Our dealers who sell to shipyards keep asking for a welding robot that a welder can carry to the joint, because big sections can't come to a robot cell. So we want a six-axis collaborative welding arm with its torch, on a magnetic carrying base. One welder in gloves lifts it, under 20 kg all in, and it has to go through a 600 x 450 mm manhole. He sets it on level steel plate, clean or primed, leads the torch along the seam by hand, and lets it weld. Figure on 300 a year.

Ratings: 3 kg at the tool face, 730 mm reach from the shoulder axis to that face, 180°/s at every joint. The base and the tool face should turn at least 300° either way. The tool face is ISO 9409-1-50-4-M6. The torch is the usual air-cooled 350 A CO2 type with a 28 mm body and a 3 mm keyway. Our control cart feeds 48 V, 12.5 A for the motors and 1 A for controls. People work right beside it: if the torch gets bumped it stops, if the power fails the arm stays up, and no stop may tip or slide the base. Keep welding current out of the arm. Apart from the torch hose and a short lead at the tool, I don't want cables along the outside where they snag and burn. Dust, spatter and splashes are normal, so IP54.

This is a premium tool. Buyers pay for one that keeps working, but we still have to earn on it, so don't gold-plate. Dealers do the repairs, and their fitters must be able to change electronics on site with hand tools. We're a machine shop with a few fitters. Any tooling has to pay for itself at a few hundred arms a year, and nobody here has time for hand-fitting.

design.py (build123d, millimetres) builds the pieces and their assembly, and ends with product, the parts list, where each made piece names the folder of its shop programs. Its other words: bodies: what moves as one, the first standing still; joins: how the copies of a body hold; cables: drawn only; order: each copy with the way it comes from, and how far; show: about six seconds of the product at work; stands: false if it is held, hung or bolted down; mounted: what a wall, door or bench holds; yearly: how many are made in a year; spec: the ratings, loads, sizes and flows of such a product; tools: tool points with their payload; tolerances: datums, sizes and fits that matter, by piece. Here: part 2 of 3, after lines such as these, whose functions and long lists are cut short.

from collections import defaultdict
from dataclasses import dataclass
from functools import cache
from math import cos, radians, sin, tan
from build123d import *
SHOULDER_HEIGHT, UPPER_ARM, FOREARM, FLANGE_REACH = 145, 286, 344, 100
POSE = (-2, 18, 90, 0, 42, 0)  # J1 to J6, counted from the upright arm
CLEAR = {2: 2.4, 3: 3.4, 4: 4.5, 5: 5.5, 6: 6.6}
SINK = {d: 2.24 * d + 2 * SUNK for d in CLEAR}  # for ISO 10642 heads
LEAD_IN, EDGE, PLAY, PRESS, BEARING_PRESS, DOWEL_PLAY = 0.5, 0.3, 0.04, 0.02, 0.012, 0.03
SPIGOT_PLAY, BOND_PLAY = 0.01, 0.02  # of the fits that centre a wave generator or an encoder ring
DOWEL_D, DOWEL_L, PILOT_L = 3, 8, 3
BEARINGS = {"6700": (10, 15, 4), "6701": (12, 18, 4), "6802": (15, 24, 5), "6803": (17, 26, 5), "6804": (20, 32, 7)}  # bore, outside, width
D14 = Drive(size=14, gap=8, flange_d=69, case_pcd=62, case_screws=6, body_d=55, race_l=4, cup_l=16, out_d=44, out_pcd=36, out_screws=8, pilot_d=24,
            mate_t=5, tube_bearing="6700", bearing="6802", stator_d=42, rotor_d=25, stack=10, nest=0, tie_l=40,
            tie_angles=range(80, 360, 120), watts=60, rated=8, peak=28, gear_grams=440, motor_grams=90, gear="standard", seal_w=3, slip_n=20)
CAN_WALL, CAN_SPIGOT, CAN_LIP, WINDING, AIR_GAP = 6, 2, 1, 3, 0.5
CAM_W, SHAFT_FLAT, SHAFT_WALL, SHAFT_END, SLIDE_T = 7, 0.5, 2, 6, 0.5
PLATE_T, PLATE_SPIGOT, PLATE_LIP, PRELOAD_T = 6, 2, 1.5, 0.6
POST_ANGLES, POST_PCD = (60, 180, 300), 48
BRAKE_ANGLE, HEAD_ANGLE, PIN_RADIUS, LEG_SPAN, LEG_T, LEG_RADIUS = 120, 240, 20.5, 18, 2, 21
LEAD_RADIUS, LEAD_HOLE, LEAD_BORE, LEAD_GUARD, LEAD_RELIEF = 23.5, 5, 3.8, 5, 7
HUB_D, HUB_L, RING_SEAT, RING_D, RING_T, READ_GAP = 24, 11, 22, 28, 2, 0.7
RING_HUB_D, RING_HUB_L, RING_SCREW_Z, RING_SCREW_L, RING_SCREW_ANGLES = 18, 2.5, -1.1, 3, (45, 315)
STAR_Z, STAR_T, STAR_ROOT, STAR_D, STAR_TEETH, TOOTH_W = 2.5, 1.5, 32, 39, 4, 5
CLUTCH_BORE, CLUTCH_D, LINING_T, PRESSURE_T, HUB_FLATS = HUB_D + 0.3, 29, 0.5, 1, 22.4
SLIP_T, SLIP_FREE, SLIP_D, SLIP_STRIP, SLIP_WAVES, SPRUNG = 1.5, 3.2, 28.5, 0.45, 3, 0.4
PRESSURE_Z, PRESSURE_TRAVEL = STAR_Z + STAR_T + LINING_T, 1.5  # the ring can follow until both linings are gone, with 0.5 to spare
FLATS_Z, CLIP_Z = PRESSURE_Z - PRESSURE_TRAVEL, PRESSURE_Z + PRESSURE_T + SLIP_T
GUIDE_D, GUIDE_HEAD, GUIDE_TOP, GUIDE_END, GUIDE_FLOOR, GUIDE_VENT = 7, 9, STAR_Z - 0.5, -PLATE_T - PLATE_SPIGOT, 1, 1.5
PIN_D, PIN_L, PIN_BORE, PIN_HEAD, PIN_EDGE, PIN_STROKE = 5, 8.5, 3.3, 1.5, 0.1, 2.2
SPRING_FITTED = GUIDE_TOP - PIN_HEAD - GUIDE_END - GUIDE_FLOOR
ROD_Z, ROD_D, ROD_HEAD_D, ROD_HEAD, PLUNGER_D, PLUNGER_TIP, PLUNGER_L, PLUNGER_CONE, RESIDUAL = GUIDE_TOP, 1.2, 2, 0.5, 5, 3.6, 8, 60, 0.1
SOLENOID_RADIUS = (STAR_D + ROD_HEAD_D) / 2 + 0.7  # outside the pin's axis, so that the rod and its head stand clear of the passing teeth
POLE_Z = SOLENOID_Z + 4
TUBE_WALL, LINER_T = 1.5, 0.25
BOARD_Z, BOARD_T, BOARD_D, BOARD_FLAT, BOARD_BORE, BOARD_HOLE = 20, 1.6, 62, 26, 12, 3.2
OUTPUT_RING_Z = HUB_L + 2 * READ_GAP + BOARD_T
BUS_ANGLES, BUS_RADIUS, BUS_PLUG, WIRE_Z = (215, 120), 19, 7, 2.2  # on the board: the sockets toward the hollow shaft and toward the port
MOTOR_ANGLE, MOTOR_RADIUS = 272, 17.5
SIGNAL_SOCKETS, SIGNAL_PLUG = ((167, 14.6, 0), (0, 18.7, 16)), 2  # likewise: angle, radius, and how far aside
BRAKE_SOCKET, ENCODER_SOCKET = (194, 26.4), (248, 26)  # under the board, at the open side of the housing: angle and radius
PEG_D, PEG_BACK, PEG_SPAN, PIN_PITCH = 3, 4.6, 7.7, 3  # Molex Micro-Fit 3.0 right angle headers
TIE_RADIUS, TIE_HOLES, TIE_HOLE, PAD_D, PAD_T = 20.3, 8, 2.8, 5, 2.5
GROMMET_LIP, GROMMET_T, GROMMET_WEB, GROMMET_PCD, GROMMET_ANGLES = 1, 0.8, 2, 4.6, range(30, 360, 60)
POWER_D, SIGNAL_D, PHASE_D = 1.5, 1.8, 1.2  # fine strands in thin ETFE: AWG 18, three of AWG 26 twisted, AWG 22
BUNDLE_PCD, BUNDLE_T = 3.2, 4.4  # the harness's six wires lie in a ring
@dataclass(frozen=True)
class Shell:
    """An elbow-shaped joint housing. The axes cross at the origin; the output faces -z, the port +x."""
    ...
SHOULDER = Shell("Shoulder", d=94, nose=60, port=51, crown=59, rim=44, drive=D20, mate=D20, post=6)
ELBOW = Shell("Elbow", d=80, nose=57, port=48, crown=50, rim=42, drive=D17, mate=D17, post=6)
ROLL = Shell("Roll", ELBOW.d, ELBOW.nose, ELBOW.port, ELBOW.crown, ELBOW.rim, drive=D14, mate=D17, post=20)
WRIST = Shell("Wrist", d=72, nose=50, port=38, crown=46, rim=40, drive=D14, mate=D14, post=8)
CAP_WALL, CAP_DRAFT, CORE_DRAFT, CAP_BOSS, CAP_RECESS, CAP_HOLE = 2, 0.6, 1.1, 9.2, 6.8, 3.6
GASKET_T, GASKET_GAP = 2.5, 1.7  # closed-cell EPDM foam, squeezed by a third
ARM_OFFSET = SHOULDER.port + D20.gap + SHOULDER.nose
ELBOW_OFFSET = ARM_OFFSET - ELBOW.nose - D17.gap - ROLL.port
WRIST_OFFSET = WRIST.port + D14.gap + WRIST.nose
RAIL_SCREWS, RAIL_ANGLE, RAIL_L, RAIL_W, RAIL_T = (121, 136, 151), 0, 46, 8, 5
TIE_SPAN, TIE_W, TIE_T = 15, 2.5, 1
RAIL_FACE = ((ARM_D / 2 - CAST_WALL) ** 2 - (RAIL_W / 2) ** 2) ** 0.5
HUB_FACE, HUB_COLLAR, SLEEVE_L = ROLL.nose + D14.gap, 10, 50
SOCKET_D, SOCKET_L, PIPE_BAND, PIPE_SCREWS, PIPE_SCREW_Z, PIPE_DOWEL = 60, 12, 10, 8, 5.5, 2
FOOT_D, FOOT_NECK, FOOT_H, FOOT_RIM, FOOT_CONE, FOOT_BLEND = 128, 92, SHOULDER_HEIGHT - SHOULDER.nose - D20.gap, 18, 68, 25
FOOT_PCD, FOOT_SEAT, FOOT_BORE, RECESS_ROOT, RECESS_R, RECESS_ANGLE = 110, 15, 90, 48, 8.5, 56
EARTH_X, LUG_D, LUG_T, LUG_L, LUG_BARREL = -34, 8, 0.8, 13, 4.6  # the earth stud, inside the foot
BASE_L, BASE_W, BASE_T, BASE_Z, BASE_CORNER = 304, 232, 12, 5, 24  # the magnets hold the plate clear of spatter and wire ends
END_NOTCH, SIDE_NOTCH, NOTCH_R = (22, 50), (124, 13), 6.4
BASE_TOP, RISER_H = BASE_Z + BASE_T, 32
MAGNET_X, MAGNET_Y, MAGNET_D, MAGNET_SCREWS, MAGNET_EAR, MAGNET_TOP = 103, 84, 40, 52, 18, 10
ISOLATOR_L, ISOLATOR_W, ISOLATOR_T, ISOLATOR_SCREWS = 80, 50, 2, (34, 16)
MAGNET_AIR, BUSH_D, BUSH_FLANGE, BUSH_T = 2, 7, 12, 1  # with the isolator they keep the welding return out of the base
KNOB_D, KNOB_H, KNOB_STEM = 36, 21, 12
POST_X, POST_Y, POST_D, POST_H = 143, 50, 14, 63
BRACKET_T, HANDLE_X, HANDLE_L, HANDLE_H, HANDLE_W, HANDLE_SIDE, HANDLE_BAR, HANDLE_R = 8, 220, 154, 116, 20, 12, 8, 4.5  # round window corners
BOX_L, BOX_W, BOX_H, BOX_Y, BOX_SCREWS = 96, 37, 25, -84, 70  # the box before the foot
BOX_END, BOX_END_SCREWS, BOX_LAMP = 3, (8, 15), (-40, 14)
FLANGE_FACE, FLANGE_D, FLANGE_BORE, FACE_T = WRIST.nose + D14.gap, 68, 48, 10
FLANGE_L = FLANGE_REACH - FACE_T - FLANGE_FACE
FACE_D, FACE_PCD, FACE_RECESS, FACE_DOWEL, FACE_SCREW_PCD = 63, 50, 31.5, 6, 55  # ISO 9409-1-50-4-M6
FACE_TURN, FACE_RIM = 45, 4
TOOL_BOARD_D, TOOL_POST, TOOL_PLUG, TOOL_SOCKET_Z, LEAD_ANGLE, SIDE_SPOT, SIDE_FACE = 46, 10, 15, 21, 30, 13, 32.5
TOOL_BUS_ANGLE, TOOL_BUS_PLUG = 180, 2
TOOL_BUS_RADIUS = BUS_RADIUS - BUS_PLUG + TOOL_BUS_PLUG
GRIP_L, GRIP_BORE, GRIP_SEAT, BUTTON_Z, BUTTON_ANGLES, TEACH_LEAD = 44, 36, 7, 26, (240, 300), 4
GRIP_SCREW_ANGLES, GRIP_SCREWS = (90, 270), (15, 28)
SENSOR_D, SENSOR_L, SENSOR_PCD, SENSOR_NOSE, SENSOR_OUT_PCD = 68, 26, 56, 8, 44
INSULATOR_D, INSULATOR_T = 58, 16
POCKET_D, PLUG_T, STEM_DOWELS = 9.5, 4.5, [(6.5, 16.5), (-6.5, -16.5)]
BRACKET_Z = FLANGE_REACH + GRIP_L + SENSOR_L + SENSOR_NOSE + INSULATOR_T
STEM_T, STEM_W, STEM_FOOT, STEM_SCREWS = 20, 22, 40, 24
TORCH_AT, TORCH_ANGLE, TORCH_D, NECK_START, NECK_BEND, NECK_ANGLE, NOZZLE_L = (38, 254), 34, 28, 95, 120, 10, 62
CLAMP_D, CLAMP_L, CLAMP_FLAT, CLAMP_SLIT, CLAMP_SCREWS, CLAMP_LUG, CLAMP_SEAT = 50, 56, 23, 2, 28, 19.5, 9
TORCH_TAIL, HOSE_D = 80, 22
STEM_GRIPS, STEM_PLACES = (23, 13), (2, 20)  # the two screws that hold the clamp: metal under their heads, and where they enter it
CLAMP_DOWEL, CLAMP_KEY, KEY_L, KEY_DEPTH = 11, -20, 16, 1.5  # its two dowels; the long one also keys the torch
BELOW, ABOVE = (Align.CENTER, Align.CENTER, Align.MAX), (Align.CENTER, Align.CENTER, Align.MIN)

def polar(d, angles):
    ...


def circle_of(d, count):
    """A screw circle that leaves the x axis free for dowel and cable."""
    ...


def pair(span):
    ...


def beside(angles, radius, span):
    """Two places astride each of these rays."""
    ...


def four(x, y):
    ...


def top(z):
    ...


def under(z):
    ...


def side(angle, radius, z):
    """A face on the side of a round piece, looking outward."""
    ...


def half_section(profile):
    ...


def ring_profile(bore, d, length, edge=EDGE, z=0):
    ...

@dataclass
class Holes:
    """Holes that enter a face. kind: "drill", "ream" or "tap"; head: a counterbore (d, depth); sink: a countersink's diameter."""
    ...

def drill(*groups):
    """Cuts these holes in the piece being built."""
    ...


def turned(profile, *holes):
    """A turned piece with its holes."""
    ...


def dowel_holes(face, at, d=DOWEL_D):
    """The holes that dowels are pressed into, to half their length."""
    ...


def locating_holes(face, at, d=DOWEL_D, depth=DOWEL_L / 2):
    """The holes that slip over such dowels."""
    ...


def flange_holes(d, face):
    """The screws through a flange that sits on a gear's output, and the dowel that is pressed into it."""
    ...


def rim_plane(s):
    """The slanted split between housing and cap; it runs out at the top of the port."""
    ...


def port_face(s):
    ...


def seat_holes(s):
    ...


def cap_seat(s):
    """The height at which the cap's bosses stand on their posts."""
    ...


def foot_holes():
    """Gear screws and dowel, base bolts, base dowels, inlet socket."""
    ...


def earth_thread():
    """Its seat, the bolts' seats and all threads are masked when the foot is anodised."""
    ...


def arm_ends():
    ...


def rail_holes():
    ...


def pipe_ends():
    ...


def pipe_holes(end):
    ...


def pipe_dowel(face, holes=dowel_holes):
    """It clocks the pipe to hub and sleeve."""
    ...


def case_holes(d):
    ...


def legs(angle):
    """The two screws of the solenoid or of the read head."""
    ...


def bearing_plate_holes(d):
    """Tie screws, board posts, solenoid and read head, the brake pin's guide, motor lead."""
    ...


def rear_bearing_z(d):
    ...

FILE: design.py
def make_solenoid_rod():
    """Brass, so it carries no flux. It passes through the pole; its upper collar keeps the plunger from sticking there, its head ends the way back."""
    r, head, collar = ROD_D / 2, ROD_HEAD_D / 2, PLUNGER_TIP / 2 - 0.05
    return turned([(0, ROD_Z), (head, ROD_Z), (head, ROD_Z + ROD_HEAD), (r, ROD_Z + ROD_HEAD), (r, POLE_Z), (collar, POLE_Z), (collar, POLE_Z + RESIDUAL), (0, POLE_Z + RESIDUAL)])


def make_lead_bush():
    """Its tall collar keeps the motor's wires off the brake star."""
    r, bore, end = LEAD_HOLE / 2, LEAD_BORE / 2, -PLATE_T - PLATE_SPIGOT
    return turned([(bore, end), (r + 0.02, end, EDGE), (r + 0.02, 0), (r + 0.6, 0), (r + 0.6, LEAD_GUARD), (bore, LEAD_GUARD, EDGE)])


def make_motor_ring():
    return turned(ring_profile(RING_SEAT + BOND_PLAY, RING_D, RING_T, 0.2))


def output_ring_threads(d):
    return [Holes(side(angle, RING_HUB_D / 2, RING_SCREW_Z), [(0, 0)], 2, (RING_HUB_D - d.tube_d) / 2 + 0.2, "tap") for angle in RING_SCREW_ANGLES]


def make_output_ring(d):
    """It slides on the cable tube, is set on a feeler gauge over the read head, and is locked by two set screws."""
    bore, hub, r = (d.tube_d + SPIGOT_PLAY) / 2, RING_HUB_D / 2, RING_D / 2
    return turned([(bore, -RING_HUB_L, 0.2), (hub, -RING_HUB_L, 0.2), (hub, 0), (r, 0, 0.2), (r, RING_T, 0.2), (bore, RING_T, 0.2)], *output_ring_threads(d))


def make_read_head():
    """It reads the motor's ring below it and the output's ring above it."""
    z = HUB_L + READ_GAP
    with BuildPart() as head:
        with BuildSketch(top(z)):
            Polygon((10, -4), (19, -11.5), (24.5, -11.5), (24.5, 11.5), (19, 11.5), (10, 4), align=None)
        extrude(amount=BOARD_T)
        with Locations(*legs(0)):
            Cylinder(2.2, z, align=ABOVE)
        with Locations((22, 0, z + BOARD_T)):
            Box(5, 10, 2.9, align=ABOVE)
        drill(Holes(top(z + BOARD_T), legs(0), CLEAR[2], z + BOARD_T))
    return head.part


def cable_tube_length(d):
    return d.gap + PILOT_L - 1 - LINER_T + d.rear + OUTPUT_RING_Z + RING_T + 0.5


def cable_tube_profile(d):
    """It has no shoulder, so no length in the module bears on the output encoder's gap."""
    return ring_profile(d.tube_d - 2 * TUBE_WALL, d.tube_d - BOND_PLAY, cable_tube_length(d))


def make_cable_tube(d):
    return turned(cable_tube_profile(d))


def make_tube_liner(d):
    """The wires twist in this sleeve, off the metal. Its flared end is shut in under the cable tube."""
    r, flare, end = d.tube_d / 2 - TUBE_WALL, d.tube_d / 2 - 0.2, cable_tube_length(d) + 1
    return turned([(r - LINER_T, -LINER_T), (flare, -LINER_T), (flare, 0), (r, 0), (r, end), (r - LINER_T, end)])


def make_drive_board():
    with BuildPart() as board:
        with BuildSketch():
            Circle(BOARD_D / 2)
            split(bisect_by=Plane.YZ.offset(BOARD_FLAT), keep=Keep.BOTTOM)  # harness and motor wires pass here
            Circle(BOARD_BORE / 2, mode=Mode.SUBTRACT)
            with Locations(*polar(POST_PCD, POST_ANGLES)):
                Circle(BOARD_HOLE / 2, mode=Mode.SUBTRACT)
            with Locations(*beside(BUS_ANGLES, BUS_RADIUS + PEG_BACK, PEG_SPAN), *polar(2 * (MOTOR_RADIUS + PEG_BACK), [MOTOR_ANGLE])):
                Circle(PEG_D / 2, mode=Mode.SUBTRACT)
            with Locations(*beside([0], TIE_RADIUS, TIE_HOLES)):
                Circle(TIE_HOLE / 2, mode=Mode.SUBTRACT)
        extrude(amount=BOARD_T)
    return board.part


def make_board_grommet():
    """Its web grips each wire in a hole of its own, so the twist ends here, 12 mm from the plug. The crimps are pushed through the rubber."""
    r, t, web = BOARD_BORE / 2, GROMMET_T, GROMMET_WEB - GROMMET_T
    bore, lip = r - GROMMET_LIP, r + GROMMET_LIP
    return turned([(0, -t), (lip, -t, LEAD_IN), (lip, 0), (r + 0.1, 0), (r + 0.1, BOARD_T), (lip, BOARD_T), (lip, BOARD_T + t), (bore, BOARD_T + t, t), (bore, web), (0, web)],
                  Holes(top(web), polar(GROMMET_PCD, GROMMET_ANGLES), POWER_D - 0.1, GROMMET_WEB))


def make_harness_pad():
    """It lifts the tied harness off the copper and over the board's edge."""
    return turned(ring_profile(0, PAD_D, PAD_T))


def make_side_socket(width, depth, height, plug, wall=0.75):
    """A keyed header lying on the board with its plug in; the mouth is at the origin and looks along +x."""
    with BuildPart() as socket:
        Box(depth, width, height, align=(Align.MAX, Align.CENTER, Align.MIN))
        with Locations((0, 0, 0.3)):
            Box(plug, width - 2 * wall, height - 0.5, align=(Align.MIN, Align.CENTER, Align.MIN))
    return socket.part


def make_motor_socket():
    """Two rows of contacts, with the plug's latch on top."""
    with BuildPart() as socket:
        add(make_side_socket(12.6, 9.9, 7.4, BUS_PLUG, 1.4))
        with Locations((2, 0, 7)):
            Box(10, 3.4, 3.3, align=ABOVE)
    return socket.part


def make_brake_socket():
    """An upright header with its plug in."""
    with BuildPart() as socket:
        Box(2.9, 4, 4.3, align=ABOVE)
        Box(2.4, 3, 6.3, align=ABOVE)
    return socket.part


def socket_depth(standoff):
    return min(6, standoff - 1.2)


def stud_length(standoff):
    """The tool board's posts stop short of the gear under the flange body's floor."""
    return 4 if standoff == TOOL_POST else 5


def make_standoff(length):
    with BuildPart() as post:
        with BuildSketch():
            RegularPolygon(2.5, 6, major_radius=False)
        extrude(amount=length)
        revolve(half_section(ring_profile(0, 3, -stud_length(length), 0)), Axis.Z)
        drill(Holes(top(length), [(0, 0)], 3, socket_depth(length)))
    return post.part


# ---------------------------------------------------------------- tool flange and torch
def side_port(angle, z, depth):
    return Holes(side(angle, FLANGE_D / 2, z), [(0, 0)], 8, depth, "tap", head=(SIDE_SPOT, FLANGE_D / 2 - SIDE_FACE))


def flange_body_profile():
    r, end = FLANGE_D / 2, FLANGE_L + FACE_RIM
    return [(D14.pilot_d / 2, 0, LEAD_IN), (r + 1, 0, EDGE), (r + 1, 1.5), (r, 4), (r, end, 1), (FACE_D / 2, end, EDGE), (FACE_D / 2, FLANGE_L),
            (FLANGE_BORE / 2, FLANGE_L, EDGE), (FLANGE_BORE / 2, D14.mate_t), (D14.pilot_d / 2, D14.mate_t, EDGE)]


def flange_body_holes():
    """Face screws, board posts, tool socket, the face's dowel."""
    return [Holes(top(FLANGE_L), circle_of(FACE_SCREW_PCD, 8), 3, 7.5, "tap", True), Holes(under(0), circle_of(D14.out_pcd, 4), 3, D14.mate_t, "tap"),
            side_port(0, TOOL_SOCKET_Z, 11), dowel_holes(top(FLANGE_L), polar(FACE_SCREW_PCD, [180 + FACE_TURN]))]


def make_flange_body():
    return turned(flange_body_profile(), *flange_holes(D14, under(0)), *flange_body_holes())


def tool_flange_profile():
    r = (FACE_D - PLAY) / 2
    return [(0, 0), (r, 0, LEAD_IN), (r, FACE_T, EDGE), (FACE_RECESS / 2, FACE_T, LEAD_IN), (FACE_RECESS / 2, FACE_T - 6), (0, FACE_T - 6)]


def tool_flange_holes():
    face = top(FACE_T)
    return [Holes(face, circle_of(FACE_SCREW_PCD, 8), CLEAR[3], FACE_T, head=(6, 4)), Holes(face, circle_of(FACE_PCD, 4), 6, FACE_T, "tap"),
            Holes(face, [(FACE_PCD / 2, 0)], FACE_DOWEL, 6, "ream", True), locating_holes(under(0), polar(FACE_SCREW_PCD, [180]))]


def make_tool_flange():
    return turned(tool_flange_profile(), *tool_flange_holes())


def make_tool_board():
    return turned(ring_profile(BOARD_BORE, TOOL_BOARD_D, BOARD_T, 0), Holes(top(BOARD_T), circle_of(D14.out_pcd, 4), BOARD_HOLE, BOARD_T))


def make_round_fitting(thread_d, thread_l, *steps):
    """A socket with its plug, a gland or a button: a thread below z = 0, then steps of (diameter, length)."""
    with BuildPart() as fitting:
        Cylinder(thread_d / 2, thread_l, align=BELOW)
        z = 0
        for d, length in steps:
            revolve(half_section([(0, z), (d / 2, z), (d / 2, z + length, min(d, length) / 10), (0, z + length)]), Axis.Z)
            z += length
    return fitting.part


def make_gland():
    with BuildPart() as gland:
        add(make_round_fitting(8, 8, (12, 4), (10, 8)))
        Hole(TEACH_LEAD / 2 + 0.1)
    return gland.part


def grip_profile():
    r, spigot = FLANGE_D / 2, (FACE_RECESS - PLAY) / 2
    return [(12.5, -4, EDGE), (spigot, -4, LEAD_IN), (spigot, 0), (r, 0, 1), (r, GRIP_L, 1), (GRIP_BORE / 2, GRIP_L, LEAD_IN), (GRIP_BORE / 2, 4), (12.5, 4)]


def sensor_screws():
    return polar(SENSOR_PCD, range(25, 360, 90))


def grip_holes():
    """Flange screws, sensor screws, flange dowel, then gland and buttons."""
    return [Holes(top(GRIP_L), polar(FACE_PCD, range(0, 360, 90)), CLEAR[6], GRIP_L, head=(11, GRIP_L - GRIP_SEAT)),
            Holes(top(GRIP_L), sensor_screws(), 4, 8, "tap", True), Holes(under(0), polar(FACE_PCD, [-FACE_TURN]), FACE_DOWEL + DOWEL_PLAY, 6.5, "ream", True),
            *[side_port(angle, BUTTON_Z, 17) for angle in (LEAD_ANGLE, *BUTTON_ANGLES)]]


def grip_side_holes():
    """Two threads in each side, for a hose clip; button screws close them."""
    return [Holes(side(angle, FLANGE_D / 2, 0), [(z, 0) for z in GRIP_SCREWS], 3, 4, "tap") for angle in GRIP_SCREW_ANGLES]


def make_teaching_grip():
    return turned(grip_profile(), *grip_holes(), *grip_side_holes())


def sensor_holes():
    return Holes(top(SENSOR_L), sensor_screws(), CLEAR[4], SENSOR_L, head=(7.6, SENSOR_L - 10))


def make_shock_sensor():
    r, spigot = SENSOR_D / 2, (GRIP_BORE - PLAY) / 2
    with BuildPart() as sensor:
        revolve(half_section([(0, -3), (spigot, -3, LEAD_IN), (spigot, 0), (r, 0, 1), (r, SENSOR_L, 1), (0, SENSOR_L)]), Axis.Z)
        with Locations(side(0, r - 1, SENSOR_L / 2)):
            Cylinder(5, 8, align=ABOVE)
        drill(sensor_holes())
    return sensor.part


def sensor_threads():
    return Holes(top(SENSOR_NOSE), circle_of(SENSOR_OUT_PCD, 4), 5, SENSOR_NOSE, "tap")


def sensor_dowels():
    return dowel_holes(top(SENSOR_NOSE), pair(SENSOR_OUT_PCD))


def make_sensor_flange():
    return turned(ring_profile(0, SENSOR_D - 2, SENSOR_NOSE, LEAD_IN), sensor_threads(), sensor_dowels(), Holes(top(SENSOR_NOSE), sensor_screws(), 7.6, SENSOR_NOSE))


def insulator_profile():
    return ring_profile(0, INSULATOR_D, INSULATOR_T, 1)


def insulator_holes():
    """The two sets of screws and dowels enter from opposite sides, and the heads lie 5 mm and more under the faces, so that no metal bridges it"""
    return [Holes(top(INSULATOR_T), circle_of(SENSOR_OUT_PCD, 4), CLEAR[5], INSULATOR_T, head=(POCKET_D, INSULATOR_T - 6)),
            Holes(under(0), polar(STEM_SCREWS, (90, 270)), CLEAR[5], INSULATOR_T, head=(POCKET_D, INSULATOR_T - 5)),
            locating_holes(top(INSULATOR_T), STEM_DOWELS), locating_holes(under(0), pair(SENSOR_OUT_PCD))]


def make_insulator():
    return turned(insulator_profile(), *insulator_holes())


def make_pocket_plug():
    """It keeps spatter and fume out of a screw's pocket."""
    r = POCKET_D / 2 + 0.1
    return turned([(0, -PLUG_T), (r, -PLUG_T, LEAD_IN), (r, 0), (0, 0)])


def clamp_plane():
    """The torch's axis, from the foot of its bracket; x points at the bracket."""
    c, s = cos(radians(TORCH_ANGLE)), sin(radians(TORCH_ANGLE))
    return Plane((0, TORCH_AT[0], TORCH_AT[1] - BRACKET_Z), x_dir=(0, -c, -s), z_dir=(0, -s, c))


def torch_bracket_outline():
    foot, w = STEM_FOOT / 2, STEM_W / 2
    heel, toe = (tuple(clamp_plane().from_local_coords((CLAMP_FLAT, 0, z)))[1:] for z in (-CLAMP_L / 2, CLAMP_L / 2 + 14))
    with BuildSketch(Plane.YZ) as sketch:
        Polygon((-foot, 0), (foot, 0), (foot, 10), heel, toe, (-w, toe[1]), (-w, 19), (-foot, 10), align=None)
        fillet([v for v in sketch.vertices() if (round(v.X), round(v.Y)) in ((foot, 10), (-w, 19))], 8)
        fillet(sketch.vertices().group_by(Axis.Y)[-1], 2)
    return sketch.sketch


def torch_bracket_holes():
    sunk = [Holes(Plane(clamp_plane().location * side(0, CLAMP_FLAT + grip + 18, z).location), [(0, 0)], CLEAR[5], grip + 18, head=(9.5, 18))
            for grip, z in zip(STEM_GRIPS, STEM_PLACES)]
    return [Holes(under(0), polar(STEM_SCREWS, (90, 270)), 5, 9, "tap", True), *sunk]


def torch_bracket_dowels():
    """Toward the insulator, and toward the clamp."""
    seat, proud = Plane(clamp_plane().location * side(180, -CLAMP_FLAT, 0).location), TORCH_D / 2 - KEY_DEPTH + KEY_L - CLAMP_FLAT
    return [dowel_holes(under(0), [(x, -y) for x, y in STEM_DOWELS]), locating_holes(seat, [(CLAMP_DOWEL, 0), (CLAMP_KEY, 0)], depth=proud)]


def make_torch_bracket():
    with BuildPart() as bracket:
        extrude(torch_bracket_outline(), STEM_T / 2, both=True)
        drill(*torch_bracket_holes(), *torch_bracket_dowels())
    return bracket.part


def torch_clamp_profile():
    return ring_profile(TORCH_D, CLAMP_D, CLAMP_L, 1, -CLAMP_L / 2)


def torch_clamp_holes():
    """Bracket screws; the pinch screws' way to the slit, and their threads beyond it."""
    r, pinch = CLAMP_D / 2, [(z, -CLAMP_LUG) for z, _ in pair(CLAMP_SCREWS)]
    return [Holes(side(0, CLAMP_FLAT, 0), [(z, 0) for z in STEM_PLACES], 5, 10, "tap"), Holes(side(90, r, 0), pinch, CLEAR[4], r, head=(8.5, r - CLAMP_SEAT)),
            Holes(side(90, -CLAMP_SLIT / 2, 0), pinch, 4, 7.5, "tap", True)]


def torch_clamp_dowels():
    flat = side(0, CLAMP_FLAT, 0)
    return [dowel_holes(flat, [(CLAMP_DOWEL, 0)]), Holes(flat, [(CLAMP_KEY, 0)], DOWEL_D, CLAMP_FLAT - TORCH_D / 2 + KEY_DEPTH, "ream")]


def make_torch_clamp():
    with BuildPart() as clamp:
        revolve(half_section(torch_clamp_profile()), Axis.Z)
        split(bisect_by=Plane.YZ.offset(CLAMP_FLAT), keep=Keep.BOTTOM)
        Box(CLAMP_D, CLAMP_SLIT, CLAMP_L, align=(Align.MAX, Align.CENTER, Align.CENTER), mode=Mode.SUBTRACT)
        drill(*torch_clamp_holes(), *torch_clamp_dowels())
    return clamp.part


def make_torch_body():
    r = TORCH_D / 2
    with BuildPart() as body:
        revolve(half_section([(2, -TORCH_TAIL), (HOSE_D / 2 + 1, -TORCH_TAIL), (r, -55), (r, 62), (10, 76), (2, 76)]), Axis.Z)
        with BuildSketch(side(0, r - KEY_DEPTH - EDGE, CLAMP_KEY - TORCH_TAIL / 2)):  # the keyway clocks it, and its end sets the depth
            SlotCenterToCenter(TORCH_TAIL, DOWEL_D + PLAY)
        extrude(amount=r, mode=Mode.SUBTRACT)
    return body.part


def neck_end():
    return Pos(-NECK_BEND, 0, NECK_START) * Rot(0, -NECK_ANGLE, 0) * Pos(NECK_BEND, 0, 0)


def make_torch_neck():
    with BuildPart() as neck:
        revolve(half_section(ring_profile(4, 18, NECK_START - 76, 0, 76)), Axis.Z)
        revolve(neck.faces().sort_by(Axis.Z)[-1], Axis((-NECK_BEND, 0, NECK_START), (0, -1, 0)), NECK_ANGLE)
    return neck.part


def make_gas_diffuser():
    return turned([(2, 0), (8, 0), (8, 14), (5.5, 17), (5.5, 36), (2, 36)], *[Holes(side(a, 6, 24), [(0, 0)], 2, 5) for a in range(0, 360, 90)])


def make_contact_tip():
    return turned([(0.7, 36), (4, 36), (4, NOZZLE_L - 6), (2.5, NOZZLE_L), (0.7, NOZZLE_L)])


def make_gas_nozzle():
    return turned([(8, 0), (10.5, 0, 1), (10.5, NOZZLE_L - 18), (8, NOZZLE_L), (6.5, NOZZLE_L), (8, NOZZLE_L - 18)])


# ---------------------------------------------------------------- magnetic base
def base_outline():
    with BuildSketch() as sketch:
        RectangleRounded(BASE_L, BASE_W, BASE_CORNER)
        with Locations(*pair(BASE_L)):
            Rectangle(2 * END_NOTCH[0], END_NOTCH[1], mode=Mode.SUBTRACT)
        with Locations((0, BASE_W / 2), (0, -BASE_W / 2)):
            Rectangle(SIDE_NOTCH[0], 2 * SIDE_NOTCH[1], mode=Mode.SUBTRACT)
        fillet([v for v in sketch.vertices() if abs(v.X) < SIDE_NOTCH[0] / 2 + 1 or abs(v.Y) < END_NOTCH[1]], NOTCH_R)
    return sketch.sketch


def base_holes():
    """Riser, posts, tilt sensor, then the screws of magnets and isolators."""
    sunk = [(6, polar(FOOT_PCD, range(0, 360, 90))), (6, four(POST_X, POST_Y)), (5, [(x, -BOX_Y) for x, _ in pair(BOX_SCREWS)])]
    ears = [(x + dx, y + dy) for x, y in four(MAGNET_X, MAGNET_Y) for dx, dy in pair(MAGNET_SCREWS) + four(*ISOLATOR_SCREWS)]
    return [*[Holes(under(0), at, CLEAR[d], BASE_T, sink=SINK[d]) for d, at in sunk], Holes(under(0), ears, 5, BASE_T, "tap")]


def base_windows():
    """The magnets pass through the plate; under the foot it is closed, which keeps dust out of the arm."""
    return [(at, MAGNET_D + 2 * MAGNET_AIR) for at in four(MAGNET_X, MAGNET_Y)]


def make_base_plate():
    with BuildPart() as plate:
        extrude(base_outline(), BASE_T)
        for at, d in base_windows():
            with Locations(at):
                Hole(d / 2)
        drill(*base_holes())
    return plate.part


def riser_profile():
    return ring_profile(FOOT_BORE + 6, FOOT_D, RISER_H, 1)


def riser_holes():
    return [Holes(top(RISER_H), circle_of(FOOT_PCD, 4), 6, 12, "tap", True), Holes(top(RISER_H), polar(FOOT_PCD, (90, 270)), 5, 6, "ream", True),
            Holes(under(0), polar(FOOT_PCD, range(0, 360, 90)), 6, 15, "tap", True)]


def make_riser():
    return turned(riser_profile(), *riser_holes())


def magnet_outline():
    with BuildSketch() as sketch:
        Circle(MAGNET_D / 2 + 4)
        SlotCenterToCenter(MAGNET_SCREWS, MAGNET_EAR)
        fillet([v for v in sketch.vertices() if abs(v.Y) > 1 and abs(v.X) < MAGNET_SCREWS / 2 - 0.1], 1.5)
    return sketch.sketch


def magnet_holes(t):
    return Holes(top(t), pair(MAGNET_SCREWS), BUSH_D + 0.3, t)


def isolator_holes():
    return Holes(top(ISOLATOR_T), four(*ISOLATOR_SCREWS), CLEAR[5], ISOLATOR_T)


def make_magnet_isolator():
    with BuildPart() as isolator:
        with BuildSketch():
            RectangleRounded(ISOLATOR_L, ISOLATOR_W, 6)
        extrude(amount=ISOLATOR_T)
        Hole(MAGNET_D / 2 + 0.3)
        drill(magnet_holes(ISOLATOR_T), isolator_holes())
    return isolator.part


def make_insulating_bush():
    """It lines the magnet's screw hole and reaches into the isolator, so that the screw touches only the base plate."""
    bore, r, end = 2.65, BUSH_D / 2, 0.5 - MAGNET_TOP - ISOLATOR_T
    return turned([(bore, end), (r, end, EDGE), (r, 0), (BUSH_FLANGE / 2, 0), (BUSH_FLANGE / 2, BUSH_T), (bore, BUSH_T)])


def make_magnet_body():
    return turned([(0, 0), (MAGNET_D / 2, 0, LEAD_IN), (MAGNET_D / 2, BASE_TOP + ISOLATOR_T), (0, BASE_TOP + ISOLATOR_T)])


def make_magnet_top():
    with BuildPart() as head:
        extrude(magnet_outline(), MAGNET_TOP)
        fillet(head.edges().group_by(Axis.Z)[-1], 1.2)
        drill(magnet_holes(MAGNET_TOP), Holes(under(0), [(0, 0)], KNOB_STEM + 0.1, MAGNET_TOP, head=(KNOB_STEM + 4, 3.05)))
    return head.part


def make_magnet_knob():
    with BuildPart() as knob:
        with BuildSketch(top(0.3)) as lobes:
            Circle(KNOB_D / 2 + 1)
            with PolarLocations(KNOB_D / 2 + 7, 3):
                Circle(12, mode=Mode.SUBTRACT)
            fillet(lobes.vertices(), 5)
        extrude(amount=KNOB_H)
        with BuildSketch(Plane.XZ) as dome:
            Rectangle(KNOB_D / 2 + 1.2, KNOB_H, align=(Align.MIN, Align.MIN))
            fillet(dome.vertices().group_by(Axis.Y)[-1].sort_by(Axis.X)[-1], 11)
        revolve(axis=Axis.Z, mode=Mode.INTERSECT)
        r = KNOB_STEM / 2
        revolve(half_section([(0, -MAGNET_TOP), (r + 1.5, -MAGNET_TOP), (r + 1.5, 3 - MAGNET_TOP), (r, 3 - MAGNET_TOP), (r, 1), (0, 1)]), Axis.Z)
    return knob.part


def post_profile():
    return ring_profile(0, POST_D, POST_H, LEAD_IN)


def post_holes():
    return [Holes(face, [(0, 0)], 6, 15, "tap", True) for face in (top(POST_H), under(0))]


def make_post():
    return turned(post_profile(), *post_holes())


def handle_screws():
    return [(0, y) for y, _ in pair(HANDLE_L - HANDLE_SIDE)]


def handle_bracket_outline():
    inner, outer = -POST_D / 2 - 3, HANDLE_X - POST_X + HANDLE_W / 2
    near, far = POST_Y - inner, HANDLE_L / 2 + 3  # half its width at the posts and under the handle
    with BuildSketch() as sketch:
        Polygon((inner, -near), (outer - HANDLE_W, -far), (outer, -far), (outer, far), (outer - HANDLE_W, far), (inner, near), align=None)
        fillet(sketch.vertices(), 3)
        with Locations(((outer - HANDLE_W) / 2, 0)):
            RectangleRounded(44, 76, 10, mode=Mode.SUBTRACT)
    return sketch.sketch


def handle_bracket_holes():
    return [Holes(top(BRACKET_T), [(0, -POST_Y), (0, POST_Y)], CLEAR[6], BRACKET_T, sink=SINK[6]),
            Holes(under(0), [(HANDLE_X - POST_X, y) for _, y in handle_screws()], CLEAR[5], BRACKET_T, sink=SINK[5])]


def make_handle_bracket():
    with BuildPart() as bracket:
        extrude(handle_bracket_outline(), BRACKET_T)
        drill(*handle_bracket_holes())
    return bracket.part


def handle_outline():
    with BuildSketch(Plane.YZ) as sketch:
        with Locations((0, HANDLE_H / 2)):
            RectangleRounded(HANDLE_L, HANDLE_H, 1.5)
            RectangleRounded(HANDLE_L - 2 * HANDLE_SIDE, HANDLE_H - 2 * HANDLE_BAR, HANDLE_R, mode=Mode.SUBTRACT)
    return sketch.sketch


def handle_holes():
    return [Holes(under(0), handle_screws(), 5, 14, "tap", True)]


def make_handle():
    with BuildPart() as handle:
        extrude(handle_outline(), HANDLE_W / 2, both=True)
        chamfer(handle.faces().filter_by(Axis.X).edges(), LEAD_IN)
        drill(*handle_holes())
    return handle.part


def tilt_sensor_holes():
    return Holes(under(0), pair(BOX_SCREWS), 5, 10, "tap", True)


def tilt_sensor_end_holes():
    return [Holes(side(angle, BOX_L / 2, BOX_H / 2), four(*BOX_END_SCREWS), 3, 7, "tap", True) for angle in (0, 180)]


def make_tilt_sensor():
    with BuildPart() as box:
        with BuildSketch(side(0, 0, BOX_H / 2)):
            RectangleRounded(BOX_H, BOX_W, 3)
        extrude(amount=BOX_L / 2, both=True)
        with BuildSketch(*[side(angle, BOX_L / 2 - BOX_END, BOX_H / 2) for angle in (0, 180)]):  # the seams of its end plates
            Rectangle(BOX_H + 1, BOX_W + 1)
            RectangleRounded(BOX_H - 1, BOX_W - 1, 2.5, mode=Mode.SUBTRACT)
        extrude(amount=-0.5, mode=Mode.SUBTRACT)
        with Locations(side(180, BOX_L / 2, BOX_H / 2)):
            Cylinder(5, 8, align=ABOVE)
        drill(tilt_sensor_holes(), *tilt_sensor_end_holes())
    return box.part


def make_tilt_sensor_lamp():
    with BuildPart() as lamp:
        Cylinder(2.5, 2.5, align=ABOVE)
        fillet(lamp.edges().sort_by(Axis.Z)[-1], 2)
    return lamp.part


# ---------------------------------------------------------------- standard fasteners
def make_screw(standard, d, length):
    r, tip = d / 2, [(0, -length), (d / 2, -length, 0.12 * d)]
    if standard == "ISO4762":
        head, key, face = {2: 1.9, 3: 2.75, 4: 3.5, 5: 4.25, 6: 5}[d], {2: 1.5, 3: 2.5, 4: 3, 5: 4, 6: 5}[d], d
        profile = [(r, 0), (head, 0), (head, d, d / 10), (0, d)]
    elif standard == "ISO4026":
        key, face, profile = 0.45 * d, 0, [(r, 0), (0, 0)]
    elif standard == "ISO7380":
        key, face = {3: 2, 5: 3}[d], 0.55 * d
        profile = [(r, 0), (0.95 * d, 0), (0.95 * d, 0.08 * d), (0.86 * d, 0.22 * d), (0.66 * d, 0.42 * d), (0.42 * d, face), (0, face)]
    else:
        key, face = {3: 2, 5: 3, 6: 4}[d], 0
        profile = [(r, -0.62 * d), (1.12 * d, 0), (0, 0)]
    with BuildPart() as screw:
        revolve(half_section(tip + profile), Axis.Z)
        with BuildSketch(top(face)):
            RegularPolygon(key / 2, 6, major_radius=False)
        extrude(amount=-0.42 * d, mode=Mode.SUBTRACT)
    return screw.part


def make_dowel(d, length):
    return turned(ring_profile(0, d, length, d / 10))


# ---------------------------------------------------------------- where the links stand
def frame(origin, x_dir, z_dir):
    return Plane(origin, x_dir=x_dir, z_dir=z_dir).location


def point(place, x=0, y=0, z=0):
    return [round(v, 4) for v in (place * Pos(x, y, z)).position]


def way(place, x=0, y=0, z=0):
    return [round(v, 7) for v in ((place * Pos(x, y, z)).position - place.position).normalized()]


def up(z, turn=0):
    return Pos(0, 0, z) * Rot(0, 0, turn)


FLIP = Rot(180, 0, 0)
FOOT = up(BASE_TOP + RISER_H)

LINK1 = FOOT * up(SHOULDER_HEIGHT, POSE[0])
LINK2 = LINK1 * Rot(-POSE[1], 0, 0)
LINK3 = LINK2 * Pos(ELBOW_OFFSET, 0, UPPER_ARM) * Rot(-POSE[2], 0, 0)
LINK4 = LINK3 * Rot(0, 0, POSE[3])
LINK5 = LINK4 * up(FOREARM) * Rot(-POSE[4], 0, 0)
LINK6 = LINK5 * Rot(0, 0, POSE[5])
EARTH = FOOT * earth_thread().seats()[0]
ARM = LINK2 * Pos(ARM_OFFSET, 0, SHOULDER.port)
HUB = LINK4 * up(HUB_FACE)
PIPE = HUB * up(HUB_COLLAR)
FLANGE = LINK6 * up(FLANGE_FACE)
TOOL_BOARD = FLANGE * up(D14.mate_t + TOOL_POST)
GRIP = LINK6 * up(FLANGE_REACH)
TORCH = LINK6 * up(BRACKET_Z) * clamp_plane().location
HOUSINGS = [LINK1, LINK2 * frame((ARM_OFFSET, 0, 0), (0, 0, 1), (1, 0, 0)), LINK2 * frame((ARM_OFFSET, 0, UPPER_ARM), (0, 0, -1), (1, 0, 0)),
            LINK3 * FLIP, LINK4 * frame((WRIST_OFFSET, 0, FOREARM), (0, 0, -1), (1, 0, 0)), LINK5 * FLIP]


@dataclass
class Joint:
    name: str
    shell: Shell
    housing: Location
    mate: Location  # the face that the gear's output is screwed to
    case_link: str
    out_link: str

    drive = property(lambda j: j.shell.drive)
    module = property(lambda j: j.housing * up(-j.shell.nose))
    output = property(lambda j: j.mate * up(j.drive.gap))
    rear = property(lambda j: j.module * up(j.drive.rear))
    board = property(lambda j: j.rear * up(BOARD_Z))
    rotor = property(lambda j: f"{j.name} rotor")
    pin = property(lambda j: f"{j.name} brake pin")
    star = property(lambda j: f"{j.name} brake star")
    plunger = property(lambda j: f"{j.name} brake plunger")


LINKS = ["base", "shoulder", "upper arm", "elbow", "forearm", "wrist", "tool"]
J1, J2, J3, J4, J5, J6 = JOINTS = [
    Joint("J1", SHOULDER, HOUSINGS[0], FOOT * up(FOOT_H), "shoulder", "base"),
    Joint("J2", SHOULDER, HOUSINGS[1], HOUSINGS[0] * port_face(SHOULDER).location, "upper arm", "shoulder"),
    Joint("J3", ELBOW, HOUSINGS[2], HOUSINGS[3] * port_face(ROLL).location, "upper arm", "elbow"),
    Joint("J4", ROLL, HOUSINGS[3], HUB * FLIP, "elbow", "forearm"),
    Joint("J5", WRIST, HOUSINGS[4], HOUSINGS[5] * port_face(WRIST).location, "forearm", "wrist"),
    Joint("J6", WRIST, HOUSINGS[5], FLANGE * FLIP, "wrist", "tool")]

# ---------------------------------------------------------------- copies, joins and order of assembly
PLACES, BODIES, JOINS, INSIDE = defaultdict(list), defaultdict(list, base=[]), [], {}


def place(piece, body, *places):
    """Stands a copy of the piece at each place, and gives their names."""
    names = [f"{piece}-{len(PLACES[piece]) + k + 1}" for k in range(len(places))]
    PLACES[piece] += places
    BODIES[body] += names
    return names


def join(how, first, *others):
    JOINS.extend([first[0], name, how] for names in others for name in names)


def put(names, along, travel):
    """A step that comes down the z axis of a place, or up it if the travel is negative."""
    return {"put": names, "from": way(along, z=travel), "travel": abs(travel)}


def group(name, steps, along, travel):
    return [{"group": name, "steps": steps}, put([f"@{name}"], along, travel)]


def screw_in(piece, body, origin, holes, travel=30):
    return put(place(piece, body, *[origin * seat for seat in holes.seats()]), origin * holes.face.location, travel)


def dowel_in(holder, body, origin, holes, length=None):
    pins = place(f"Dowel {holes.d}x{length or 2 * holes.depth:g}", body, *[origin * seat for seat in holes.seats(-holes.depth)])
    join("press", holder, pins)  # ISO 2338 m6 in H7 with retaining compound, drawn at the nominal size
    return put(pins, origin * holes.face.location, 20)


def pinned(piece, body, origin, *seats):
    """The steps in which a bare piece takes its dowels on the press's table, so that no bearing of the arm bears that force."""
    holder = place(piece, body, origin)
    return [{"put": holder}, *[dowel_in(holder, body, origin, holes) for holes in seats]]


def flange_screws(piece, body, mate, d):
    """The screw circle through a link's flange, driven from inside that link."""
    return screw_in(piece, body, mate, flange_holes(d, under(-d.mate_t))[0], 110)


def top_socket(board, angle, radius=BUS_RADIUS, aside=0):
    """A place on a board that looks toward its middle."""
    return board * up(BOARD_T, angle) * Pos(radius, aside, 0) * Rot(0, 0, 180)


def fit_grommet(board, link, at, angle):
    grommet = place("Board grommet", link, at * up(0, angle))
    join("snap", board, grommet)
    return put(grommet, at, 10)


def tie_harness(board, link, at):
    """The wires toward the port are tied at the board's flat, 27 mm from their plug."""
    seat = top_socket(at, 0, TIE_RADIUS)
    pad, tie = place("Harness pad", link, seat), place("Board tie", link, seat)
    join("glue", board, pad)
    join("tie", board, tie)
    return [put(pad, at, 10), {"put": tie, "in_place": "threaded"}]


def low_socket(j, angle, radius):
    return j.board * up(0, angle) * Pos(radius, 0, 0) * FLIP


def build_motor(j):
    """Stator, rotor and bearings in the motor housing. The brake hub is pressed on while the shaft's bare nose stands on an anvil, so that no
    force goes through the balls. Only then come the seal, the gear unit and the cable tube, whose bearing centres it while its bond cures."""
    d, n, link, can = j.drive, j.drive.size, j.case_link, j.module * up(j.drive.gear_l)
    seats, tube_at, tube_seat = (can * up(d.floor - d.bearing_w), can * up(rear_bearing_z(d))), j.mate * up(1 - PILOT_L + LINER_T), j.rear * up(HUB_L - BEARINGS[d.tube_bearing][2])
    housing, plate = place(f"Motor housing {n}", link, can), place(f"Bearing plate {n}", link, j.rear)
    seal, stator = place(f"Shaft seal {n}", link, can * up(-CAN_SPIGOT)), place(f"Stator {n}", link, can * up(d.stack_z))
    shaft, rotor, hub = place(f"Rotor shaft {n}", j.rotor, can), place(f"Rotor {n}", j.rotor, can * up(d.stack_z)), place(f"Brake hub {n}", j.rotor, j.rear)
    inner, outer = place(f"Bearing {d.bearing} inner", j.rotor, *seats), place(f"Bearing {d.bearing} outer", link, *seats)
    cam, cup = place(f"Wave generator {n}", j.rotor, j.module * up(d.shaft_z)), place(f"Flexspline {n}", j.out_link, j.output)
    case, spline = place(f"Output bearing outer {n}", link, j.module), place(f"Circular spline {n}", link, j.module)
    output, tube, liner = place(f"Output bearing inner {n}", j.out_link, j.output), place(f"Cable tube {n}", j.out_link, tube_at), place(f"Tube liner {n}", j.out_link, tube_at)
    on_tube, in_hub = place(f"Bearing {d.tube_bearing} inner", j.out_link, tube_seat), place(f"Bearing {d.tube_bearing} outer", j.rotor, tube_seat)
    join("press", housing, seal, outer[:1])
    join("press", shaft, inner, hub)
    join("glue", housing, stator)
    join("glue", shaft, rotor, cam)  # the flat drives the wave generator; it centres itself in the gear, and retaining compound takes up its play
    join("glue", tube, output, on_tube)
    join("glue", hub, in_hub)
    INSIDE[j.name] = dict(stator=stator, rotor=rotor, cam=cam, cup=cup, hub=hub, plate=plate, case=case)
    return [{"put": housing}, put([inner[0], outer[0]], can, 50), put(stator, can, 50),
            *group(j.rotor, [{"put": shaft}, put(rotor, can, 60), put([inner[1], outer[1]], can, 40)], can, 70),  # a sleeve backs the front bearing's inner ring
            put(place(f"Preload washer {n}", link, j.rear * up(-PLATE_LIP - PRELOAD_T)), can, 30), put(plate, can, 30), put(hub, can, 35), put(seal, can, -15),
            put(case + spline + output + cup + cam, can, -30), screw_in(f"Cap screw M3x{d.tie_l}", link, j.rear, bearing_plate_holes(d)[0], 70),
            *group(f"{j.name} cable tube", [{"put": tube}, put(liner, can, -120)], can, 120), put(on_tube + in_hub, can, 20)]


def build_brake_and_encoders(j):
    d, link, rear, inside = j.drive, j.case_link, j.rear, INSIDE[j.name]
    brake, reader = rear * up(0, BRAKE_ANGLE) * Pos(PIN_RADIUS, 0, 0), HUB_L + READ_GAP + BOARD_T
    coil = rear * up(0, BRAKE_ANGLE) * Pos(SOLENOID_RADIUS, 0, 0)
    pin, star = brake * up(GUIDE_TOP - PIN_HEAD), place("Brake star", j.star, rear * up(STAR_Z, BRAKE_ANGLE + 180 / STAR_TEETH))
    linings = place("Brake lining", j.star, rear * up(STAR_Z - LINING_T), rear * up(STAR_Z + STAR_T))
    pressure, clip = place("Pressure ring", j.rotor, rear * up(PRESSURE_Z)), place("Circlip", j.rotor, rear * up(CLIP_Z))
    # J1 lifts nothing. It takes the wrists' light spring, and so slips at 21 N m (24 at the base), before the magnets would slide on the work.
    slip = place(f"Slip spring {(D14 if j is J1 else d).size}", j.rotor, rear * up(CLIP_Z - SLIP_T))
    motor_ring = place("Motor encoder ring", j.rotor, rear * up(HUB_L - RING_T))
    ring_at, guide = rear * up(OUTPUT_RING_Z), place("Brake pin guide", link, brake)
    output_ring = place(f"Output encoder ring {d.size}", j.out_link, ring_at)
    locks = [ring_at * side(angle, (d.tube_d - BOND_PLAY) / 2 + RING_SCREW_L, RING_SCREW_Z).location for angle in RING_SCREW_ANGLES]
    inside.update(spring=place("Brake spring", link, pin * up(-SPRING_FITTED)), pin=place("Brake pin", j.pin, pin), pin_at=pin, clutch=pressure + linings[1:],
                  solenoid=place("Brake solenoid", link, coil), rod=place("Solenoid push rod", j.plunger, coil), coil_at=coil)
    solenoid = inside["solenoid"] + inside["rod"] + place("Solenoid plunger", j.plunger, coil)
    bush = place("Lead bush", link, rear * Pos(LEAD_RADIUS, 0, 0))
    join("press", inside["plate"], bush)  # a soft grommet pushed in by hand
    join("glue", star, linings)
    join("snap", inside["hub"], clip)
    join("glue", inside["hub"], motor_ring)
    join("glue", inside["plate"], guide)  # retaining compound: a press fit would bulge the bearing's seat beside it
    return [*[put(names, rear, 35) for names in (bush, guide, inside["spring"], inside["pin"])],
            *group(j.star, [{"put": star}, put(linings[:1], rear, -10), put(linings[1:], rear, 10)], rear, 35),
            *[put(names, rear, 35) for names in (pressure, slip, clip, motor_ring, solenoid)],
            screw_in("Cap screw M2x6", link, rear, Holes(top(LEG_T), legs(BRAKE_ANGLE), CLEAR[2], LEG_T)),
            put(place("Encoder read head", link, rear * up(0, HEAD_ANGLE)), rear, 30),
            screw_in("Cap screw M2x16", link, rear, Holes(top(reader), legs(HEAD_ANGLE), CLEAR[2], reader)),
            put(output_ring, rear, 20), *[put(place(f"Set screw M2x{RING_SCREW_L}", j.out_link, at), at, 10) for at in locks],
            screw_in(f"Standoff M3x{BOARD_Z}", link, rear, bearing_plate_holes(d)[1])]


def fit_module(j):
    """The tested module goes into its housing from the output end; band and slide ring cover its screws."""
    d, link, inside = j.drive, j.case_link, j.module
    steps = build_motor(j) + build_brake_and_encoders(j)
    band = place(f"{j.shell.name} band", link, inside * up(SLIDE_T - d.gap))
    join("press", INSIDE[j.name]["case"], band)  # every band is a rubber ring stretched onto its seat
    return [*group(f"{j.name} module", steps, inside, -110), screw_in(f"Thread lock screw M3x{d.gap + 2}", link, inside, case_holes(d)), put(band, inside, -20),
            put(place("Roll slide ring" if j.shell is ROLL else f"Slide ring {d.size}", link, inside * up(-d.gap)), inside, -20)]


def fit_on_output(j, name, steps):
    return [*group(name, steps, j.mate, -20), flange_screws(f"Thread lock screw M3x{j.drive.mate_t + 5}", j.out_link, j.mate, j.drive)]


def fit_board_and_cap(j):
    link, shell = j.case_link, ELBOW if j.shell is ROLL else j.shell
    board = place("Drive board", link, j.board)
    above = place("Bus socket", link, *[top_socket(j.board, angle) for angle in BUS_ANGLES]) + place("Motor socket", link, top_socket(j.board, MOTOR_ANGLE, MOTOR_RADIUS))
    above += place("Signal socket", link, *[top_socket(j.board, *at) for at in SIGNAL_SOCKETS])
    below = place("Brake socket", link, low_socket(j, *BRAKE_SOCKET)) + place("Encoder socket", link, low_socket(j, *ENCODER_SOCKET))
    cap = place(f"{shell.name} cap", link, j.housing)
    rim = j.housing * rim_plane(shell).location
    gasket = place(f"{shell.name} cap gasket", link, rim * up(GASKET_GAP - GASKET_T))
    join("solder", board, above, below)
    join("glue", cap, gasket)
    posts = polar(POST_PCD, POST_ANGLES)
    fitted = [{"put": board}, put(above, j.board, 15), put(below, j.board, -25), fit_grommet(board, link, j.board, BUS_ANGLES[0]), *tie_harness(board, link, j.board)]
    return [*group(f"{j.name} board", fitted, j.board, 40),
            screw_in(f"Standoff M3x{j.shell.post}", link, j.board, Holes(top(BOARD_T), posts, BOARD_HOLE, BOARD_T)),
            *group(f"{j.name} cap", [{"put": cap}, put(gasket, rim, -10)], j.housing, 100),
            screw_in("Button screw M3x6", link, j.housing, Holes(top(cap_seat(shell) + CAP_WALL), posts, CLEAR[3], CAP_WALL))]


def build_upper_arm(housings):
    link = "upper arm"
    arm, rail_at = place("Upper arm", link, ARM), ARM * side(RAIL_ANGLE, RAIL_FACE - RAIL_T, RAIL_SCREWS[1]).location
    rail, ties = place("Cable rail", link, rail_at), place("Cable tie", link, *[rail_at * Pos(x, 0, 0) for x, _ in pair(TIE_SPAN)])
    join("tie", rail, ties)
    steps = [{"put": arm}, {"group": "cable rail", "steps": [{"put": rail}, {"put": ties, "in_place": "tied"}]},
             {"put": ["@cable rail"], "path": [[-(RAIL_FACE - RAIL_T) * v for v in way(rail_at, z=1)], [100 * v for v in way(ARM, z=1)]]},
             *[screw_in("Countersunk screw M3x8", link, ARM, holes) for holes in rail_holes()]]
    for (d, face), j, housing in zip(arm_ends(), (J2, J3), housings):
        end = ARM * face.location
        band = place(f"{j.shell.name} band", link, end * FLIP)
        join("press", arm, band)
        steps += [put(band, end, 20), *group(f"{j.name} housing", housing, end, 20), flange_screws("Thread lock screw M3x16", link, end * FLIP, d)]
    return steps


def build_forearm(housing):
    link, at = "forearm", J5.housing * port_face(WRIST).location
    hub, sleeve = pinned("Forearm hub", link, HUB, flange_holes(D14, under(0))[1], pipe_dowel(top(HUB_COLLAR))), pinned("Forearm sleeve", link, at, pipe_dowel(top(SLEEVE_L)))
    pipe, band = place("Forearm pipe", link, PIPE), place("Wrist band", link, at)
    covers = place("Pipe band", link, *[PIPE * end.location * up(-PIPE_BAND) for end in pipe_ends()])
    join("press", sleeve[0]["put"], band)
    join("press", pipe, covers)
    return [*fit_on_output(J4, "forearm hub", hub), put(pipe, PIPE, 20), *group("forearm sleeve", sleeve, PIPE, 20),
            *[screw_in("Countersunk screw M3x8", link, PIPE, holes, 12) for end in pipe_ends() for holes in pipe_holes(end)],
            {"put": covers, "in_place": "opened"},  # closed rings: they wait on the pipe and are rolled over the screws
            put(band, PIPE, 20), *group("J5 housing", housing, PIPE, 20), flange_screws("Thread lock screw M3x12", link, at, D14)]


def build_tool_flange():
    link, face_at = "tool", FLANGE * up(FLANGE_L, FACE_TURN)
    board, posts = place("Tool board", link, TOOL_BOARD), circle_of(D14.out_pcd, 4)
    sockets = [*place("Tool bus socket", link, top_socket(TOOL_BOARD, TOOL_BUS_ANGLE, TOOL_BUS_RADIUS)), *place("Tool signal socket", link, TOOL_BOARD * Pos(TOOL_PLUG, 0, BOARD_T))]
    join("solder", board, sockets)
    body, face = pinned("Flange body", link, FLANGE, flange_holes(D14, under(0))[1], flange_body_holes()[3]), pinned("Tool flange", link, face_at, tool_flange_holes()[2])
    return [*fit_on_output(J6, "flange body", body), screw_in(f"Standoff M3x{TOOL_POST}", link, FLANGE, Holes(top(D14.mate_t), posts, 3, D14.mate_t), 45),
            *group("tool board", [{"put": board}, put(sockets, FLANGE, 15), fit_grommet(board, link, TOOL_BOARD, TOOL_BUS_ANGLE)], FLANGE, 45),
            screw_in("Button screw M3x6", link, TOOL_BOARD, Holes(top(BOARD_T), posts, BOARD_HOLE, BOARD_T)),
            screw_in("Tool connector", link, FLANGE, flange_body_holes()[2]), *group("tool flange", face, FLANGE, 20),
            screw_in("Thread lock screw M3x12", link, face_at, tool_flange_holes()[0])]


def build_arm():
    """Each housing is screwed on while it is empty, through its slanted mouth, and then takes its module."""
    h1, h2, h3, h4, h5, h6 = [pinned(f"{j.shell.name} housing", j.case_link, j.housing, seat_holes(j.shell)[1], flange_holes(j.shell.mate, port_face(j.shell))[1]) for j in JOINTS]
    m1, m2, m3, m4, m5, m6 = [fit_module(j) for j in JOINTS]
    foot = pinned("Foot", "base", FOOT, foot_holes()[1])
    stud = [put(place(piece, "base", EARTH * up(k * LUG_T)), EARTH, 80) for k, piece in enumerate(("Earth lug", "Lock washer", "Cap screw M4x8"))]
    return [*build_upper_arm((h2, h3)), *m2, *fit_on_output(J2, "J1 housing", h1), *m1, *fit_on_output(J1, "foot", foot), *stud,
            screw_in("Arm connector", "base", FOOT, foot_holes()[4]), *m3, *fit_on_output(J3, "J4 housing", h4), *m4, *build_forearm(h5), *m5,
            *fit_on_output(J5, "J6 housing", h6), *m6, *build_tool_flange(), *[step for j in JOINTS for step in fit_board_and_cap(j)]]


def build_base():
    link, at, deck = "base", up(BASE_Z), up(BASE_TOP)
    plate, riser, box = place("Base plate", link, at), place("Riser", link, deck), deck * Pos(0, BOX_Y, 0)
    lamp = box * Pos(BOX_LAMP[0], 0, 0) * side(270, BOX_W / 2, BOX_LAMP[1]).location
    sensor = [{"put": place("Tilt sensor", link, box) + place("Tilt sensor lamp", link, lamp)}, *[screw_in("Button screw M3x6", link, box, holes) for holes in tilt_sensor_end_holes()]]
    steps = [{"put": plate}, put(riser, at, 20), screw_in("Countersunk screw M6x25", link, at, base_holes()[0]),
             dowel_in(riser, link, deck, riser_holes()[1]),
             *group("tilt sensor", sensor, at, 40), screw_in("Countersunk screw M5x20", link, at, base_holes()[2])]
    for k, (x, y) in enumerate(four(MAGNET_X, MAGNET_Y), 1):
        seat, head = Pos(x, y, BASE_TOP), Pos(x, y, BASE_TOP + ISOLATOR_T)
        unit = place("Magnet body", link, Pos(x, y, 0)) + place("Magnet top", link, head) + place("Magnet knob", f"magnet knob {k}", head * up(MAGNET_TOP))
        steps += [put(place("Magnet isolator", link, seat), at, 40), screw_in("Cap screw M5x12", link, seat, isolator_holes()), put(unit, at, 50),
                  screw_in("Insulating bush", link, head, magnet_holes(MAGNET_TOP)), screw_in("Button screw M5x20", link, head * up(BUSH_T), magnet_holes(MAGNET_TOP))]
    steps += [put(place("Post", link, *[Pos(x, y, BASE_TOP) for x, y in four(POST_X, POST_Y)]), at, 40), screw_in("Countersunk screw M6x25", link, at, base_holes()[1])]
    for name, turn in (("right handle", 0), ("left handle", 180)):
        wing = up(BASE_TOP + POST_H, turn) * Pos(POST_X, 0, 0)
        handle = [{"put": place("Handle bracket", link, wing)}, put(place("Handle", link, wing * Pos(HANDLE_X - POST_X, 0, BRACKET_T)), at, 20),
                  screw_in("Countersunk screw M5x20", link, wing, handle_bracket_holes()[1])]
        steps += [*group(name, handle, at, 20), screw_in("Countersunk screw M6x20", link, wing, handle_bracket_holes()[0])]
    return steps


def build_torch():
    link, sensor, disc, stem = "tool", GRIP * up(GRIP_L), LINK6 * up(BRACKET_Z - INSULATOR_T), LINK6 * up(BRACKET_Z)
    bolts, _, _, gland, *buttons = grip_holes()
    clamp, body = place("Torch clamp", link, TORCH), place("Torch body", link, TORCH)
    front = [name for piece in ("Gas diffuser", "Contact tip", "Gas nozzle") for name in place(piece, link, TORCH * neck_end())]
    join("clamp", clamp, body)
    bracket, insulator, nose = place("Torch bracket", link, stem), place("Insulator", link, disc), place("Shock sensor flange", link, sensor * up(SENSOR_L))
    plugs = place("Pocket plug", link, *[stem * Pos(x, y) for x, y in insulator_holes()[0].at])
    join("press", insulator, plugs)
    holder = [{"put": bracket}, dowel_in(bracket, link, stem, torch_bracket_dowels()[0]), put(insulator, disc, -20), screw_in("Cap screw M5x12", link, disc, insulator_holes()[1])]
    keyed = [{"put": clamp}, *[dowel_in(clamp, link, TORCH, holes, length) for holes, length in zip(torch_clamp_dowels(), (DOWEL_L, KEY_L))]]
    guard = [{"put": place("Shock sensor", link, sensor) + nose}, dowel_in(nose, link, sensor * up(SENSOR_L), sensor_dowels())]
    return [put(place("Teaching grip", link, GRIP), GRIP, 20), screw_in("Cap screw M6x16", link, GRIP, bolts, 60), screw_in("Grip gland", link, GRIP, gland),
            *[screw_in("Teach button", link, GRIP, holes) for holes in buttons], *[screw_in("Button screw M3x4", link, GRIP, holes) for holes in grip_side_holes()],
            *group("shock sensor", guard, GRIP, 20), screw_in("Cap screw M4x16", link, sensor, sensor_holes(), 50), *group("torch holder", holder, GRIP, 20),
            screw_in("Cap screw M5x12", link, disc, insulator_holes()[0]), put(plugs, disc, 10), *group("torch clamp", keyed, TORCH * Rot(0, 90, 0), -20),
            *[screw_in(f"Cap screw M5x{grip + 7}", link, stem, holes, 60) for grip, holes in zip(STEM_GRIPS, torch_bracket_holes()[1:])],
            put(body, TORCH, 120), put(place("Torch neck", link, TORCH) + front, TORCH, 20), screw_in("Cap screw M4x16", link, TORCH, torch_clamp_holes()[1], 40)]


ORDER = [*build_base(), *group("arm", build_arm(), FOOT, 30),
         *[{"put": place("Cap screw M6x25", "base", FOOT * Pos(x, y, FOOT_SEAT)), "path": [[0, 0, 45], [0, 4 * y, 0]]} for x, y in circle_of(FOOT_PCD, 4)], *build_torch()]


# ---------------------------------------------------------------- cables
CABLE_BEND, PLUG_END = 7.5, BUS_RADIUS - BUS_PLUG
WIRES = [(SIGNAL_D, "grey"), (POWER_D, "red"), (POWER_D, "black"), (POWER_D, "green"), (POWER_D, "black"), (POWER_D, "red")]  # the signal bundle, then the bus plug's five ways
SIGNAL_WIRE, RETURN_WIRE, EARTH_WIRE = 0, 2, 3


def via(body, origin, at, heading):
    return [body, point(origin, *at), way(origin, *heading)]


def backward(run):
    return [[body, at, [-v for v in heading]] for body, at, heading in run[::-1]]


def station(body, origin, at, heading):
    """A cross section of the harness."""
    return body, origin * frame(at, (0, 1, 0), heading)


def reverse(stations):
    return [(body, at * FLIP) for body, at in stations[::-1]]


def strand(stations, k):
    """Wire k through these sections. In each it takes the place in the ring that twists it least."""
    run, ring = [], polar(BUNDLE_PCD, range(0, 360, 60))
    aside, heading = Vector(way(stations[0][1], *ring[k])), Vector(way(stations[0][1], z=1))
    for body, at in stations:
        ahead = Vector(way(at, z=1))
        aside -= (heading + ahead) * (aside.dot(ahead) / (1 + heading.dot(ahead)))
        spot = max(ring, key=lambda xy: aside.dot(Vector(way(at, *xy))))
        aside, heading = Vector(way(at, *spot)), ahead
        run.append(via(body, at, spot, (0, 0, 1)))
    return run
